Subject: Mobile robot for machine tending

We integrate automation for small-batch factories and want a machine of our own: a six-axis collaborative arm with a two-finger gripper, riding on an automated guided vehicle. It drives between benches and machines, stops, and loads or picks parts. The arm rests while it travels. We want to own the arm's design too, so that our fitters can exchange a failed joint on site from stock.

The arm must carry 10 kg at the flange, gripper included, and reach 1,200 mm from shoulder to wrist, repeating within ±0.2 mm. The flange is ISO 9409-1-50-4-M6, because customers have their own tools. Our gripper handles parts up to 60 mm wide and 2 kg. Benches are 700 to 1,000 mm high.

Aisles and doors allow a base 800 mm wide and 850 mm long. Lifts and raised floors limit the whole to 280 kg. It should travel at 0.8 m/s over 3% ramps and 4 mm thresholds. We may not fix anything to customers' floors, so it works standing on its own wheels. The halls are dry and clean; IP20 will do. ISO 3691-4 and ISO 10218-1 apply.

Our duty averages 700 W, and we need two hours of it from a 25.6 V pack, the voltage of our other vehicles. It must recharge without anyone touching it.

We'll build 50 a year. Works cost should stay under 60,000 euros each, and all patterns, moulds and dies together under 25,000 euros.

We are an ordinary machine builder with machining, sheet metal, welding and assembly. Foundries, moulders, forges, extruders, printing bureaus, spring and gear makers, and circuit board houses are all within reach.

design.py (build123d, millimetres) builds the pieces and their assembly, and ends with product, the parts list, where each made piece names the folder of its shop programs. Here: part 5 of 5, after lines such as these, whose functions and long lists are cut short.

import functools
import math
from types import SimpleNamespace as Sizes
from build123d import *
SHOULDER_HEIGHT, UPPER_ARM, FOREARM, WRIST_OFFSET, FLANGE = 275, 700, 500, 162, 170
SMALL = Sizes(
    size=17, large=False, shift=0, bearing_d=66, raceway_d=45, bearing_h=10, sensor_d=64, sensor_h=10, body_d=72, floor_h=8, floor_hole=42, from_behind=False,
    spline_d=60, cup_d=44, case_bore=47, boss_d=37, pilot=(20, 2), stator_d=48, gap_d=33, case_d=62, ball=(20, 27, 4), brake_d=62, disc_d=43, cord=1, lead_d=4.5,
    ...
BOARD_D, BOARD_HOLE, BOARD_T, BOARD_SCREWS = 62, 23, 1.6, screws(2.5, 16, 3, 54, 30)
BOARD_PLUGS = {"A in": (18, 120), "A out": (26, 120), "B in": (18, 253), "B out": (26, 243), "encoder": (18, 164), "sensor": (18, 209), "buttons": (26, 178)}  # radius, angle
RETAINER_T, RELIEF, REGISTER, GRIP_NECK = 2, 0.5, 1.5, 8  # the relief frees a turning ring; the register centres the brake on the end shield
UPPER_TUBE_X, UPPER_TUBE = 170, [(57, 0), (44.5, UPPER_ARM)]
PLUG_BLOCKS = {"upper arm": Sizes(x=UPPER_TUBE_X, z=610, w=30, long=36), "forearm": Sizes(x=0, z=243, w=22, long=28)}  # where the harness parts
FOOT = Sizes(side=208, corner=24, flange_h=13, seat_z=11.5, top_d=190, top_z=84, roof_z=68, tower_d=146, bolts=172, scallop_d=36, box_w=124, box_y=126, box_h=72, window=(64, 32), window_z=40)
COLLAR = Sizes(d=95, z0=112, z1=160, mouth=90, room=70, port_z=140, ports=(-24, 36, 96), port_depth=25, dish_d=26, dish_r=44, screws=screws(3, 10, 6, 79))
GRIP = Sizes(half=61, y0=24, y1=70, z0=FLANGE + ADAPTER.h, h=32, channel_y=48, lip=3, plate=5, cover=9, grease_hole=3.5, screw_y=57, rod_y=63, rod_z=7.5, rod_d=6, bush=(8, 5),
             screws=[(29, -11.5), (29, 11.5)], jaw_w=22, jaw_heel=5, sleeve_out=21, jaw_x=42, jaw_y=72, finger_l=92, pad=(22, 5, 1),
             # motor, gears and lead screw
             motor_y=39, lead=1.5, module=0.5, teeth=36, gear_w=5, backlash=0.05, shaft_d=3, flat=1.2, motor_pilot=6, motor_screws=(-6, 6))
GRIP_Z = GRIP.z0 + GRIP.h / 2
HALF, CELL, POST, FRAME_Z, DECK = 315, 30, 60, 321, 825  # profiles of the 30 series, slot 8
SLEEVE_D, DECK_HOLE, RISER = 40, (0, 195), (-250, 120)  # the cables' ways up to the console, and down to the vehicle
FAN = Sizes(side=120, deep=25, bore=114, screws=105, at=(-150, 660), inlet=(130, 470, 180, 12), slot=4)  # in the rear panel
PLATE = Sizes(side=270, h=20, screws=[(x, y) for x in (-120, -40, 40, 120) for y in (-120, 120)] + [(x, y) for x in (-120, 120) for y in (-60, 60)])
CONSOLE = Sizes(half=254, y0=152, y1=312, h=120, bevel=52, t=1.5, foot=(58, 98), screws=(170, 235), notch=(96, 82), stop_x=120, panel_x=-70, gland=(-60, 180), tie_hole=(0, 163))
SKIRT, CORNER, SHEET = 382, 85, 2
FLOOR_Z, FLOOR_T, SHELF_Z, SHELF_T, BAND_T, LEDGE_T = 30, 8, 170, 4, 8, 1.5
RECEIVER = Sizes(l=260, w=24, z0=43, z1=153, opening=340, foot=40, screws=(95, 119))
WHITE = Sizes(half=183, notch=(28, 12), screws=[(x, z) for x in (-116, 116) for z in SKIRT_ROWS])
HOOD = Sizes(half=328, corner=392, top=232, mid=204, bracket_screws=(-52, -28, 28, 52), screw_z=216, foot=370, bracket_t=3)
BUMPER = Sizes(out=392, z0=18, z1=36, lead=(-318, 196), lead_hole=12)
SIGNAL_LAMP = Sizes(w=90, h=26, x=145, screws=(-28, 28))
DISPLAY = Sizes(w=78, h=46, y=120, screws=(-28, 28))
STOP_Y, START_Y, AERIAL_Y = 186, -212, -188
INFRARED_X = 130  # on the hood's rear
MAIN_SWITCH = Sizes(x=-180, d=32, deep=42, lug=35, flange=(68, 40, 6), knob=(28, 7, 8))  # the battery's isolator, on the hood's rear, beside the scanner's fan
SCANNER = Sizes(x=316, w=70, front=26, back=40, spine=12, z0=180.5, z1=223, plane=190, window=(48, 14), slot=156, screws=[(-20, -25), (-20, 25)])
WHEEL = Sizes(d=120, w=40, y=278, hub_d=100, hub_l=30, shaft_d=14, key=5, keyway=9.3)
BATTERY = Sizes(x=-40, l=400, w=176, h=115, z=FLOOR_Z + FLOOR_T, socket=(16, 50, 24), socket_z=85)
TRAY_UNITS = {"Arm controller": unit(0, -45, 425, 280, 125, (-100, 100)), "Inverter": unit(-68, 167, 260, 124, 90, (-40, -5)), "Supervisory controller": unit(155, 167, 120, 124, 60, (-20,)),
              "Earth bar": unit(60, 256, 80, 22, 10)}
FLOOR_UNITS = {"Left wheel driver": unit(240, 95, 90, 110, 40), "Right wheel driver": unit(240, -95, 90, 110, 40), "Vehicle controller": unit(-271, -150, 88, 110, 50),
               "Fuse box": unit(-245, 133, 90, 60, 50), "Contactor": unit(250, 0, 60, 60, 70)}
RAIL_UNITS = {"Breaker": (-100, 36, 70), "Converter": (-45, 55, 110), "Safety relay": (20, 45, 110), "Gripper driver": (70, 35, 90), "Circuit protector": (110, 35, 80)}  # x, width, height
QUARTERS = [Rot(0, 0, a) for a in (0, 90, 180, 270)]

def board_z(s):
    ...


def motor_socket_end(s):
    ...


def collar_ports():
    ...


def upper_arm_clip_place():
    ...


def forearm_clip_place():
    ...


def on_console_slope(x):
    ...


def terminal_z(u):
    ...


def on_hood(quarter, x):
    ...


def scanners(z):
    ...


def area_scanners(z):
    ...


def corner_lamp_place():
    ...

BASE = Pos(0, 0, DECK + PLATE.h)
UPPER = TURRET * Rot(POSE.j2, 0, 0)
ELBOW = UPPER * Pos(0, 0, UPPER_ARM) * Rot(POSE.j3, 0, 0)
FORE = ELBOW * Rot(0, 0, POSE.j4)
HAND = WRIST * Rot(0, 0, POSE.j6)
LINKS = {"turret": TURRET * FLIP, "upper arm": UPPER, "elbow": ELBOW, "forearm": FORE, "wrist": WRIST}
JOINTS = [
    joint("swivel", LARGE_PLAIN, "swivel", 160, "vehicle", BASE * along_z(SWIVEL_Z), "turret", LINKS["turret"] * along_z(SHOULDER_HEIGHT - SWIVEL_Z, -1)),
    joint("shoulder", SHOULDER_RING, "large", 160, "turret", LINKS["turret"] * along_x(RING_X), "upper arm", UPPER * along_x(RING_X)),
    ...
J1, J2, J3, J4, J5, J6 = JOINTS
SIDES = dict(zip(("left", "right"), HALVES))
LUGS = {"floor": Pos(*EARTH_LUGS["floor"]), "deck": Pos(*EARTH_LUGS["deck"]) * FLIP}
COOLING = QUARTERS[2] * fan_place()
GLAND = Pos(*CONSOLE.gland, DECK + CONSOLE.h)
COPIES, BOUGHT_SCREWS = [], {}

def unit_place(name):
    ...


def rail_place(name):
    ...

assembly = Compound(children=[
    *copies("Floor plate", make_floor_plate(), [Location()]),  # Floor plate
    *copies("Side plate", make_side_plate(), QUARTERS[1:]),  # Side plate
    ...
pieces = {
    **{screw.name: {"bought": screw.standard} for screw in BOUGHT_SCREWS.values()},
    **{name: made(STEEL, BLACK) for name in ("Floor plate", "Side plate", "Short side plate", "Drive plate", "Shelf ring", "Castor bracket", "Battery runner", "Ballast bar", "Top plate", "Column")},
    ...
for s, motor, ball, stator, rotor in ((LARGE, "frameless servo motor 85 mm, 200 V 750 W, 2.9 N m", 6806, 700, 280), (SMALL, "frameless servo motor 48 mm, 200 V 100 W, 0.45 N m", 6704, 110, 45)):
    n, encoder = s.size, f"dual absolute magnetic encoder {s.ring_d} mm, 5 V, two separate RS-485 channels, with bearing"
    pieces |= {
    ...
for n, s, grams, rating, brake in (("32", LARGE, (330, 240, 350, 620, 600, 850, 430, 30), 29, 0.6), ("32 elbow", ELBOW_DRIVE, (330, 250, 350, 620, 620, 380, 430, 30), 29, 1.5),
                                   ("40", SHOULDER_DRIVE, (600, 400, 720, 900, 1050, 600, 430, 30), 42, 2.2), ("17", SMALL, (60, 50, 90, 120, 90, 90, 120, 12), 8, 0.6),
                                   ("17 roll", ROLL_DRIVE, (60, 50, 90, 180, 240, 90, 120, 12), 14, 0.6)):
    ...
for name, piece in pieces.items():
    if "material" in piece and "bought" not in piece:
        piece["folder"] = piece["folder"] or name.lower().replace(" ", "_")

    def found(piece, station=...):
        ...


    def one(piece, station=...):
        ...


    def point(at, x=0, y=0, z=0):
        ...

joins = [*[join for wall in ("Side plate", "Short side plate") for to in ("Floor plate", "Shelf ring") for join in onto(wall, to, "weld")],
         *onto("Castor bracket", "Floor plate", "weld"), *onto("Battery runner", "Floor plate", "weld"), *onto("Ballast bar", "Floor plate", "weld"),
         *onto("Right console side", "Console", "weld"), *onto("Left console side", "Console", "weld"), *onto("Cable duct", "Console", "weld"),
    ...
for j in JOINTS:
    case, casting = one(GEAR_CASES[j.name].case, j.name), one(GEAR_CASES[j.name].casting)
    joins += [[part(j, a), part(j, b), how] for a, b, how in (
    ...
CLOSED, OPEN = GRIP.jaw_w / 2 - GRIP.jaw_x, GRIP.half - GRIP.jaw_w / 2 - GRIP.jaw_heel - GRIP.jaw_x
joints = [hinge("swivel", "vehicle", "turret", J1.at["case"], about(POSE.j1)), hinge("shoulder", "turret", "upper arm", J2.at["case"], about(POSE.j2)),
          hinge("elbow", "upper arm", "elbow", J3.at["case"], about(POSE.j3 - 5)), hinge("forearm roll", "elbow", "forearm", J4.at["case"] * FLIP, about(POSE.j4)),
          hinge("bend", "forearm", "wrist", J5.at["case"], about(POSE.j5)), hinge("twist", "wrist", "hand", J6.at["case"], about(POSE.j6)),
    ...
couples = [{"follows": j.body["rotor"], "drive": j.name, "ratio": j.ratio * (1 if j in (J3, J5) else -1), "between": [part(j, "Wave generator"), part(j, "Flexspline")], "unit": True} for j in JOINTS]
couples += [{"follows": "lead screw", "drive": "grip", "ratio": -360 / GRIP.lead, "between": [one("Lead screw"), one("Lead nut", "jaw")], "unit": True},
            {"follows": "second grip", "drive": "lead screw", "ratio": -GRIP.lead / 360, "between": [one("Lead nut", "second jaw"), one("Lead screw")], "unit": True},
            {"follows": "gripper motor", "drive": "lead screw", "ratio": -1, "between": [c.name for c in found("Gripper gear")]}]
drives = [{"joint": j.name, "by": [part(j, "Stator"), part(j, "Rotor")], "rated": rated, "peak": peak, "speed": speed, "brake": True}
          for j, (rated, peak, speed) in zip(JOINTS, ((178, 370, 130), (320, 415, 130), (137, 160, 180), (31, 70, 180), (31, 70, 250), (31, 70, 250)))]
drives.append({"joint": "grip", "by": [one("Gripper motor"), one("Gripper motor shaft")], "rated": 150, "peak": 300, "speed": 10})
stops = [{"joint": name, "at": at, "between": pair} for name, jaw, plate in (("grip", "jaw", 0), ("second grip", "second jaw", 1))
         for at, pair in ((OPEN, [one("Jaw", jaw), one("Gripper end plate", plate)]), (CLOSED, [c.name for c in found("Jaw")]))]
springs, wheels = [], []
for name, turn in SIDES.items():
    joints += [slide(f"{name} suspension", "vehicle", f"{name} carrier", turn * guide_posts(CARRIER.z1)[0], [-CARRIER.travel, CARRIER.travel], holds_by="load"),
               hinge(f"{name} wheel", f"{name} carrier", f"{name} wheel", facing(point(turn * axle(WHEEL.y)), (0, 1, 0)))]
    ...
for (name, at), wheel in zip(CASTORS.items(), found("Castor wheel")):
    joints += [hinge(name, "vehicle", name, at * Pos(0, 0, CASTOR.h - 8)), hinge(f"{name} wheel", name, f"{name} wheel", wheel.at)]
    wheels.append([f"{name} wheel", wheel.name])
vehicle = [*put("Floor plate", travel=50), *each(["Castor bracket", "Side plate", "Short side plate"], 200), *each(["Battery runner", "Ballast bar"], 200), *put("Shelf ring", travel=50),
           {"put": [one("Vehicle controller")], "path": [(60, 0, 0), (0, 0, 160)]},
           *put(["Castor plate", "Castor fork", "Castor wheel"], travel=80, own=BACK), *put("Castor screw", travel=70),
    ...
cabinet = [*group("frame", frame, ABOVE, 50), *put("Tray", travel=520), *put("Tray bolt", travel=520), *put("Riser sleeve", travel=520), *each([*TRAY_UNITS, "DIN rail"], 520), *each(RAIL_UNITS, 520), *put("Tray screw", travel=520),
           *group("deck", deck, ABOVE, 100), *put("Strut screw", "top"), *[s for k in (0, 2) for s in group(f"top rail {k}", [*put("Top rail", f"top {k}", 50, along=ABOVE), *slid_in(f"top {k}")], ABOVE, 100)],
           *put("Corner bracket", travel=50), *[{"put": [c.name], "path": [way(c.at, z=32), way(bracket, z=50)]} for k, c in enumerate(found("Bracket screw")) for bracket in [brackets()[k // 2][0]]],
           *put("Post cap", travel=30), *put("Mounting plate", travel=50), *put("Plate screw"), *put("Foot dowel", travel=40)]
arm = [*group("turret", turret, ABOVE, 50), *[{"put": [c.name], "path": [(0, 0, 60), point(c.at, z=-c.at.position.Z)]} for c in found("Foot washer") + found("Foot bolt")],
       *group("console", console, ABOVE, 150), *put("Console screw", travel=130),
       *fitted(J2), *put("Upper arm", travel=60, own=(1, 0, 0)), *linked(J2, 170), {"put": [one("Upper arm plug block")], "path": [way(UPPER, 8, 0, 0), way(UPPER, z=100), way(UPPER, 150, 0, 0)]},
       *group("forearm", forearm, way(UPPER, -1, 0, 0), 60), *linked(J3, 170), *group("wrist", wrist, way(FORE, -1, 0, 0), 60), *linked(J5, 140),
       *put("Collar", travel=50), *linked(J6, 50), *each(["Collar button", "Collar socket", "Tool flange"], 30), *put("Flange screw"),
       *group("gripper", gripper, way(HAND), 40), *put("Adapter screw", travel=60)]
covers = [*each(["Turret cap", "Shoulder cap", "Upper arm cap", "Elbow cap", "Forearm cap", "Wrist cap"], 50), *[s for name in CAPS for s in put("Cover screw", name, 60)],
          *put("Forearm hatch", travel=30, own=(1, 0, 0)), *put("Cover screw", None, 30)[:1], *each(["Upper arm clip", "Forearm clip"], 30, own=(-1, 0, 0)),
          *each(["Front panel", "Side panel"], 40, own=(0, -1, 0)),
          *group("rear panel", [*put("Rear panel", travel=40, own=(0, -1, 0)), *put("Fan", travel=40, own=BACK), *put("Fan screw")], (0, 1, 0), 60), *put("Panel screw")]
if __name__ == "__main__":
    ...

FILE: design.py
    # ============================================================ cables
    # Rails:  battery 25.6 V, by its plug and 2 x 16 mm2 to the fuse box (100 A), the plus lead through the main switch; arm and wheels never draw together. Its ways, each a pair of single cores but the last:
    #         80 A, 16 mm2 through the breaker to the inverter;  80 A, 16 mm2 from the charging receiver;  40 A, 6 mm2 through the contactor to the wheel drivers;
    #         16 A, 2.5 mm2 to the converter;  5 A, 2 x 0.75 mm2 to the vehicle controller.
    #         200 V, 7.5 A, 3 x 1.5 mm2 from the inverter to the arm controller.
    #         24 V, 10 A, 1.5 mm2 from the converter to the circuit protector, and from there four ways of 2 A, 0.25 mm2 or more: safety relay with scanners, gripper, supervisory controller, fan.
    #         24 V, 0.5 A from the arm controller along the joint buses; two rails of 5 V, 0.15 A on each joint board.
    # Where no pair is laid, one cable holds all the cores of its unit
    # Earth:  the earth bar joins inverter, arm controller, deck and chassis; the arm is earthed through its motor cables.
    # Arm motors and brakes:  one amplifier and one brake output each in the arm controller; harness, foot socket, and one cable each (5.5 mm, 9 A peak; 3.5 mm, 3 A peak) with the brake's own pair.
    #         The controller switches both poles of the brakes' 24 V by two monitored relays; its pendant frees one brake at a time.
    # Arm encoders and torque sensors:  two channels that share no processor, regulator or pair. Bus A has the motor encoders and the sensors' first channel, bus B the output encoders and the second;
    #         the controller compares them. Each bus is a chain of leads from board to board (24 V, RS-485, one collar button), whose five-way plugs, 8.6 across, pass the wire tubes; both are terminated in the collar's socket.
    # The harness is gripped at both ends of each wire tube, and parts at the plug blocks in upper arm and forearm.
    #         Its cables have no jacket: each is a bunch of fine-stranded ETFE cores in a braided sleeve, laid 3 mm longer than the way between two grips.
    # Wheel motors with their brakes (3 x 2.5 mm2 and a pair, 10 A, 20 A peak) and their encoders:  the wheel drivers, by two cables each.  Gripper motor and encoder:  the gripper driver, by the cable outside the arm.
    # Stop buttons, safety scanners, safety edges:  the safety relay, on two channels. It cuts the gripper driver's supply at once, and has arm and wheels ramp down. Then it opens the arm controller's stop inputs,
    #         which take off torque and drop the brake relays, and both the wheel drivers' safe torque off and their contactor, whose mirror contact it reads back.
    # Lamps, light strips, display, infrared link, aerial, start button, area scanners, the safety scanners' data:  the vehicle controller.  Touch panel:  the supervisory controller.
    cables = []

    def on(body, at, *points):
        return [(body, (at * Pos(*p)).position) for p in points]

    def fixed(*points):
        return on("vehicle", Location(), *points)

    def lay(d, finish, through):
        cables.append({"d": d, "finish": finish, "through": [[body, [round(v, 2) for v in p], [round(v, 4) for v in heading]] for body, p, heading in through]})

    def cable(d, corners, finish="black rubber"):
        """A cable that runs straight from corner to corner, and bends at four diameters; at None it ends in a plug, and the next begins."""
        if None in corners:
            cable(d, corners[:corners.index(None)], finish)
            return cable(d, corners[corners.index(None) + 1:], finish)
        legs = [b - a for (_, a), (_, b) in zip(corners, corners[1:])]
        cuts = [0, *[4 * d * math.tan(math.radians(a.get_angle(b)) / 2) for a, b in zip(legs, legs[1:])], 0]
        through = [(*corners[0], legs[0].normalized())]
        for k, leg in enumerate(legs):
            fit, heading = min(1, (leg.length - 0.5) / (cuts[k] + cuts[k + 1] + 0.01)), leg.normalized()
            through += [(corners[k][0], corners[k][1] + heading * cuts[k] * fit, heading)] * (cuts[k] > 0.5)
            through.append((corners[k + 1][0], corners[k + 1][1] - heading * cuts[k + 1] * fit, heading))
        lay(d, finish, through)

    def lead(at, *points):
        return on("vehicle", at, *points)

    def terminal(name, x, rise, side=1):
        """From a unit's terminal straight up to the level rise; side is the terminal's row."""
        u = {**TRAY_UNITS, **FLOOR_UNITS}.get(name)
        start = point(unit_place(name), x, 4 * side, terminal_z(u)) if u else point(rail_place(name), x, 32 * side, RAIL_UNITS[name][2] - 25)
        return fixed(start, (*start[:2], rise))

    def link(d, a, xa, b, xb, rise, finish="black rubber", via=(), sides=(1, 1)):
        cable(d, terminal(a, xa, rise, sides[0]) + fixed(*[(*p, rise) for p in via]) + terminal(b, xb, rise, sides[1])[::-1], finish)

    def riser(x, y, z0, name, place, z1, side=1):
        """Up the riser in its lane, to a terminal in the cabinet."""
        return fixed((RISER[0] + x, RISER[1] + y, z0), (RISER[0] + x, RISER[1] + y, z1)) + terminal(name, place, z1, side)[::-1]

    def deck_hole(x, y, z0, z1):
        return fixed((DECK_HOLE[0] + x, DECK_HOLE[1] + y, z0), (DECK_HOLE[0] + x, DECK_HOLE[1] + y, z1))

    def from_lug(name):
        return lead(LUGS[name], (22, 0, 2.6), (45, 0, 3), (45, 0, 60))

    TRUNK, EARTH = (224, 268), "#9ab82c rubber"

    def round_well(x, level, side, front):
        """From the vehicle controller to one side of the well, and on to its front; the way across lies over the battery."""
        across = [(-TRUNK[0], -100, level)] * (side > 0)
        return terminal("Vehicle controller", x, level, side) + fixed(*across, *[(way_x * TRUNK[0], side * TRUNK[1], level) for way_x in (-1, 1)[:1 + front]])

    # the vehicle
    pole_x, pole_z = BATTERY.x - BATTERY.l / 2 - BATTERY.socket[0], BATTERY.z + BATTERY.socket_z
    isolator, rim = on_hood(3, MAIN_SWITCH.x) * Pos(0, 0, -MAIN_SWITCH.lug), MAIN_SWITCH.d / 2
    cable(8, fixed((pole_x, -9, pole_z), (pole_x - 47, -9, pole_z)) + terminal("Fuse box", -32, 135)[::-1])
    cable(8, fixed((pole_x, 9, pole_z), (pole_x - 37, 9, pole_z)) + lead(isolator, (rim + 60, 0, 0), (rim, 0, 0)), "red rubber")
    cable(8, lead(isolator, (0, -rim, 0), (0, -rim - 25, 0)) + terminal("Fuse box", -22, 120)[::-1], "red rubber")
    for k, colour in zip((-1, 1), ("black rubber", "red rubber")):
        cable(8, terminal("Fuse box", -8 + 5 * k, 130) + riser(4.5 * k, -9, 200, "Breaker", 9 * k, 540), colour)
        x = -100 + 8 * k
        cable(8, fixed((x, RECEIVER.w + SHEET - SKIRT, 135), (x, -260, 135), (x, -170, 172), (x - 30, 100, 172)) + terminal("Fuse box", 27 + 4 * k, 172)[::-1], colour)
        link(5.5, "Fuse box", 12 + 3 * k, "Contactor", -14 + 3 * k, 166 + 3 * k, colour, [(170, 125 + 3 * k)])
        cable(3.7, terminal("Fuse box", 5 + 2 * k, 130, -1) + riser(-4 + 2 * k, 0, 200, "Converter", -15 + 3 * k, 500, -1), colour)
        for name, row in (("Left", 1), ("Right", -1)):
            link(5.5, "Contactor", 14 + 3 * k, f"{name} wheel driver", -25 + 3 * k, 150, colour, sides=(row, row))
    link(5.5, "Fuse box", 35, "Vehicle controller", 34, 175, "red rubber", sides=(-1, 1))
    for (name, turn), k in zip(SIDES.items(), (1, -1)):
        driver = f"{name.capitalize()} wheel driver"
        link(4, "Vehicle controller", 29, driver, 0, 168, "grey rubber", [(-215, 145)] * (k > 0) + [(185, 145 * k)], (k, k))
        cable(4, terminal(driver, -10, 186, k) + fixed((170, 135 + 3 * k, 186)) + riser(-12 * k, 6 * k, 186, "Safety relay", 12 + 3 * k, 570, -1), "yellow rubber")
        for d, x, y, rise, colour in ((9, 28, 124, 135, "orange rubber"), (4.5, 14, 106, 125, "green rubber")):
            cable(d, terminal(driver, x, rise, k) + fixed((170, (y + 6) * k, rise)) + on(f"{name} carrier", turn, (0, y, rise), (0, y, WHEEL.d / 2 + 29)), colour)
    for k, (quarter, along, depth) in enumerate([(q, s * SIGNAL_LAMP.x, 0) for q in (0, 2) for s in (-1, 1)] + [(1, DISPLAY.y, 0), (1, START_Y, 18), (1, AERIAL_Y, 9)]):
        at, inward, level = on_hood(quarter, along), TRUNK[1 - quarter % 2] - HOOD.half, 192 + 3.5 * k
        cable(3, round_well(-22 + 4 * k, level, 1 if quarter == 2 else -1, quarter == 1) + lead(at, (0, level - HOOD.mid, inward), (0, 0, -depth - 20), (0, 0, -depth)), "grey rubber")
    cable(2, terminal("Vehicle controller", 6, HOOD.mid) + lead(on_hood(3, INFRARED_X), (0, 0, -25), (0, 0, 0)), "grey rubber")
    for at, row in zip(area_scanners(HOOD.top), (1, -1)):
        cable(4, round_well(10, 214, row, row > 0) + lead(at, (0, 0, -18), (0, 0, 0)), "green rubber")
    for q, y, front, strip in zip(QUARTERS, (-1, 1, 1, -1), (True, True, False, False), found("Light strip")[-1:] + found("Light strip")):
        cable(3, round_well(-34 + 4 * front, 160 + 3 * front, y, front) + lead(q * corner_lamp_place(), (0, 0, -45), (0, 0, 0)), "grey rubber")
        cable(1.5, lead(q * corner_lamp_place(), (0, 2.4, 0), (0, 2.4, -30)) + lead(strip.at, (-28, 0, -30), (-28, 0, 0), (-2, 0, 0)), "grey rubber")
    for k, at in enumerate(scanners(HOOD.top - SHEET - 20)):
        around = lambda y: fixed((205, y, 215)) * (not k)
        cable(5, terminal("Vehicle controller", 23, 210, 2 * k - 1) + around(-112) + lead(at, (-102, -12 + 24 * k, 0), (-SCANNER.back, -12 + 24 * k, 0)), "green rubber")
        cable(4, lead(at, (-SCANNER.back, 12 - 24 * k, 0), (-94, 12 - 24 * k, 0)) + around(112) + riser(-7 + 6 * k, 9, 205, "Safety relay", -15 + 7 * k, 550, -1), "yellow rubber")
    cable(5, lead(on_hood(1, STOP_Y), (0, 0, -38), (0, 0, -95)) + fixed((200, 135, 204)) + riser(3, 0, 204, "Safety relay", -15, 520), "yellow rubber")
    cable(4, terminal("Contactor", 0, 180) + fixed((170, 135, 180)) + riser(-11, 0, 180, "Safety relay", -5, 510), "yellow rubber")
    cable(6, terminal("Vehicle controller", 14, 180) + fixed((-230, -60, 180), (-230, 60, 180)) + riser(11, 1, 180, "Supervisory controller", -40, 530), "green rubber")
    edge, (x, y) = (BUMPER.z0 + FLOOR_Z - FLOOR_T) / 2 - 0.5, BUMPER.lead
    cable(2, fixed((-SKIRT - 1, y, edge), (x, y, edge), (x, y, 60), (x + 58, y - 21, 120)) + riser(10, 9, 190, "Safety relay", 0, 560, -1), "yellow rubber")
    for q in QUARTERS:
        for s in (-1, 1):
            cable(2, lead(q, *[(s * (WHITE.half + gap), (SKIRT + BUMPER.out) / 2, FLOOR_Z - 3) for gap in (-1, 1)]), "red rubber")
    cable(4, from_lug("floor") + riser(5, 9, 190, "Earth bar", -28, 470), EARTH)

    # the cabinet
    cable(4, from_lug("deck") + terminal("Earth bar", -14, 520)[::-1], EARTH)
    link(4, "Earth bar", 0, "Inverter", 110, 470, EARTH)
    link(4, "Earth bar", 14, "Arm controller", 90, 490, EARTH)
    for k, colour in zip((-1, 1), ("black rubber", "red rubber")):
        link(8, "Breaker", 9 * k, "Inverter", -90 + 9 * k, 560, colour, sides=(-1, 1))
    link(9, "Inverter", 80, "Arm controller", -100, 520)
    for x, name, xb in ((-12, "Safety relay", 10), (-4, "Safety relay", 20), (4, "Supervisory controller", -25)):
        link(4, "Circuit protector", x, name, xb, 490 + x, "blue rubber")
    link(4, "Safety relay", 20, "Gripper driver", -10, 470, "blue rubber", sides=(-1, -1))
    for k, colour in zip((-1, 1), ("black rubber", "red rubber")):
        link(3, "Converter", 12 + 3 * k, "Circuit protector", 3 * k, 480, colour, sides=(-1, -1))
        cable(1.5, terminal("Circuit protector", 12 + k, 560) + lead(COOLING, *[(k, -FAN.side / 2 - drop, -FAN.deep / 2) for drop in (40, 0)]), colour)
    link(4, "Safety relay", 4, "Arm controller", 60, 490, "yellow rubber", sides=(-1, 1))
    link(6, "Supervisory controller", -10, "Arm controller", 120, 500, "green rubber")
    link(4, "Supervisory controller", 5, "Gripper driver", 0, 510, "grey rubber")
    plug_y, plug_z = FOOT.box_y + 32, DECK + PLATE.h + FOOT.window_z
    for d, x, xa in ((12, -5, -20), (8, 6, 10)):  # motors; bus
        cable(d, terminal("Arm controller", xa, 580) + deck_hole(x, 8, 640, plug_z) + fixed((x, plug_y, plug_z)))
    cable(5, terminal("Supervisory controller", 25, 560) + deck_hole(0, -12, 620, 850) + lead(on_console_slope(CONSOLE.panel_x), (0, 0, -60), (0, 0, 0)), "grey rubber")
    cable(5, terminal("Safety relay", 5, 600) + deck_hole(10, -6, 680, 850) + lead(on_console_slope(CONSOLE.stop_x), (0, 0, -72), (0, 0, -38)), "yellow rubber")

    # The gripper's cable, outside the arm: 5 mm, in a sleeve of 8. Its loops allow the turns of the work; for an axis' whole range it is unplugged.
    cable(8, terminal("Gripper driver", 10, 620) + deck_hole(-8, -6, 700, 855) + lead(GLAND, (0, 0, -50), (0, 0, 0)))
    hanging = [*lead(GLAND, (0, 0, 0), (0, 0, 20), (0, 0, 28)),
               *fixed((-42, 170, 1006), (-5, 154, 996), (42, 138, 955), (105, 128, 930), (200, 122, 922), (270, 122, 963)),
               *on("turret", Location(), (302, 125, 1050), (287, 122, 1118), (251, 115, 1178)),
               *on("upper arm", UPPER, (225, 90, 135), (200, 69, 292)), *on("upper arm", UPPER * upper_arm_clip_place(), *[(0, 0, z) for z in (-30, -10, 10, 30)]),
               *on("upper arm", UPPER, (142, 66, 610), (128, 76, 700), (120, 53, 756), (112, 0, 777), (104, -55, 756), (96, -84, 700), (76, -104, 620)),
               *on("forearm", Location(), (55, -158, 1668), (8, -158, 1596), (-30, -142, 1522)), *on("forearm", FORE * forearm_clip_place(), *[(0, 0, z) for z in (-30, -10, 10, 30)]),
               *on("forearm", Location(), (-45, -88, 1395), (-38, -70, 1325), (-48, -108, 1245)),
               *on("hand", Location(), (-58, -140, 1172), (-38, -135, 1120), (-30, -141, 1082), (-52, -164, 1067), (-78, -177, 1088)),
               *on("hand", HAND * Pos(0, GRIP.motor_y, GRIP.z0 + GRIP.h + 6.5), (44, 0, 1), (31, 0, 0))]
    lay(8, "black rubber", [(body, p, ((after - p).normalized() + (p - before).normalized()).normalized())
                            for (_, before), (body, p), (_, after) in zip([(0, 2 * hanging[0][1] - hanging[1][1])] + hanging, hanging, hanging[1:] + [(0, 2 * hanging[-1][1] - hanging[-2][1])])])

    cable(2, on("hand", HAND * Pos(0, GRIP.motor_y, GRIP_Z), (-5, 0, GRIP.h / 2 - 6), (-5, 0, 0), (GRIP.half - 52, 0, 0)))

    # the arm: each cable keeps its lane in the wire tubes, where it twists
    def in_drive(j, *points):
        return on(j.body["case"], j.at["case"], *points)

    def behind_drive(j):
        return j.drive.z_encoder - (21 if j.drive.large else 19)

    def wire_tube(j, lane):
        u, v = (w * j.drive.tube_bore for w in lane)
        ends = in_drive(j, (u, v, behind_drive(j))) + on(j.body["output"], j.at["case"], (u, v, j.drive.sensor_h + (26 if j.drive.large else 20)))
        return ends[::-1] if j in (J3, J4, J5) else ends

    def through_link(j, lane):
        """From the joint before j, as far as j."""
        u, v = (w * 14 for w in lane)

        def plugged(link, at):
            b = PLUG_BLOCKS[link]
            first, second = on(link, at, *[(b.x + u * b.w / 16, v * b.w / 16, b.z + s * b.long / 2) for s in (-1, 1)])
            return [first, None, second]

        return {J1.name: lead(BASE, (3 * u, FOOT.box_y - 10, FOOT.window_z + v), (3 * u, 80 + v, FOOT.window_z + v), (u, 62 + v, 3)),
                J2.name: on("turret", LINKS["turret"], (-66 + u, v, 68)),
                J3.name: on("upper arm", UPPER, (UPPER_TUBE_X + u, v, 60)) + plugged("upper arm", UPPER) + on("upper arm", UPPER, (UPPER_TUBE_X + u, v, UPPER_ARM - 30)),
                J4.name: on("elbow", ELBOW, (-56 + u, v, 50)),
                J5.name: plugged("forearm", FORE) + on("forearm", FORE, (u, v, FOREARM - 40)), J6.name: []}[j.name]

    def reach(first, j, lane):
        """The way from behind the drive first (or from the foot's socket) to behind the drive j."""
        route = []
        for k in JOINTS[JOINTS.index(first) if first else 0:JOINTS.index(j) + 1]:
            bore = wire_tube(k, lane)
            front_first = k in (J3, J4, J5)
            if k is first:
                route += [] if front_first else bore
            else:
                route += through_link(k, lane) + (bore if front_first or k is not j else [])
        return route

    def board_plug(j, name, pin=0):
        """From a plug on the joint's board, or from one of its pins, to the room behind the drive."""
        x, y, _ = point(Rot(0, 0, BOARD_PLUGS[name][1]), BOARD_PLUGS[name][0], pin)
        return in_drive(j, (x, y, board_z(j.drive) - BOARD_T), (x, y, behind_drive(j)))

    LANES, BUS_LANES = [(0, 0), (0.26, 0), (-0.26, 0), (0, 0.26), (0, -0.26), (0.18, 0.18)], {"A": (-0.21, 0.21), "B": (-0.21, -0.21)}
    for j, lane, before in zip(JOINTS, LANES, [None, *JOINTS]):
        s, d = j.drive, 5.5 if j.drive.large else 3.5
        out, plug = -(s.case_d + s.socket[1]) / 2, motor_socket_end(s)
        cable(d, reach(None, j, lane) + in_drive(j, (0, out, behind_drive(j)), (0, out, plug)), "orange rubber")
        for bus, bus_lane in BUS_LANES.items():
            cable(2.5, (board_plug(before, f"{bus} out") if before else []) + reach(before, j, bus_lane) + board_plug(j, f"{bus} in")[::-1], "violet rubber")
        coil = on(j.body["case"], j.at["case"] * Rot(0, 0, -58), *[(s.brake_d / 2 + r, 0, s.z_brake + 4) for r in (0, 4)])
        cable(1.5, coil + in_drive(j, (s.socket[0] / 2 + 5, out, plug + 4), (s.socket[0] / 2, out, plug + 4)), "red rubber")
        r, angle = BOARD_PLUGS["encoder"]
        cable(2, on(j.body["case"], j.at["case"] * Rot(0, 0, angle), (r, 0, board_z(s) - BOARD_T), (r, 0, board_z(s) - 12), (37, 0, board_z(s) - 12), (37, 0, s.z_encoder + 3), (BOARD_D / 2, 0, s.z_encoder + 3)), "grey rubber")
        x, y, spoke, over = 0.22 * s.tube_bore, -0.22 * s.tube_bore, 0.3 * s.floor_hole + 6, s.sensor_h + GRIP_NECK + 6
        cable(2, board_plug(j, "sensor") + in_drive(j, (x, y, behind_drive(j))) + on(j.body["output"], j.at["case"], (x, y, over)) + on(j.body["output"], j.at["output"], (spoke, 0, over), (spoke, 0, s.sensor_h)), "grey rubber")
    for at, (u, v), leads in zip(collar_ports(), LANES[1:], ([("buttons", pin, 0.8) for pin in (-1.5, -0.5)], [("buttons", pin, 0.8) for pin in (0.5, 1.5)], [("A out", 0, 2.5), ("B out", 0, 2.5)])):
        for k, (plug, pin, d) in zip((-1, 1), leads):
            lane = (u + 0.1 * k * (u == 0), v + 0.06 * k * (v == 0))
            bore = wire_tube(J6, lane)[:1] + on("hand", HAND, (*(w * SMALL.tube_bore for w in lane), COLLAR.z1 - 9))
            cable(d, board_plug(J6, plug, pin) + bore + on("hand", HAND * at, (-9, 2 * k, -31), (0, 2 * k, -27), (0, 2 * k, -18)), "violet rubber" if d > 1 else "white rubber" if k > 0 else "brown rubber")

    product = {
        "name": "Mobile cobot: six-axis collaborative arm with gripper on an AGV",
        "yearly": 50,
        "pieces": pieces,
        "bodies": {body: [c.name for c in COPIES if c.body == body] for body in dict.fromkeys(c.body for c in COPIES)},
        "joins": joins, "joints": joints, "couples": couples, "stops": stops, "springs": springs, "drives": drives, "cables": cables,
        "rolls": {"along": [1, 0, 0], "wheels": wheels},
        "tools": [{"on": one("Tool flange"), "at": point(HAND, z=FLANGE), "payload_kg": 10}],
        "order": vehicle + cabinet + arm + covers,
        "show": [{"move": {"roll": 400}, "seconds": 1.2},
                 {"move": {"swivel": -35, "shoulder": 38, "elbow": -62, "forearm roll": -8, "bend": 25, "twist": 90, "grip": OPEN}, "seconds": 1.3},
                 {"move": {"grip": -22}, "seconds": 0.5},
                 {"move": {"swivel": 150, "shoulder": 5, "elbow": -70, "forearm roll": 60, "bend": -20, "twist": -100}, "seconds": 1.6},
                 {"move": {"shoulder": 35, "elbow": -50, "forearm roll": -8, "bend": 16, "grip": 0}, "seconds": 0.9},
                 {"move": {"swivel": 0, "shoulder": 0, "elbow": 0, "forearm roll": 0, "bend": 0, "twist": 0}, "seconds": 1.3}],
        "spec": {"grams": 270000, "size": [None, 2 * BUMPER.out, None], "volts": 25.6, "watts": 700, "run_hours": 2, "ip": 20, "mates": [[one("Tool flange"), "PCD 50"]]},
    }
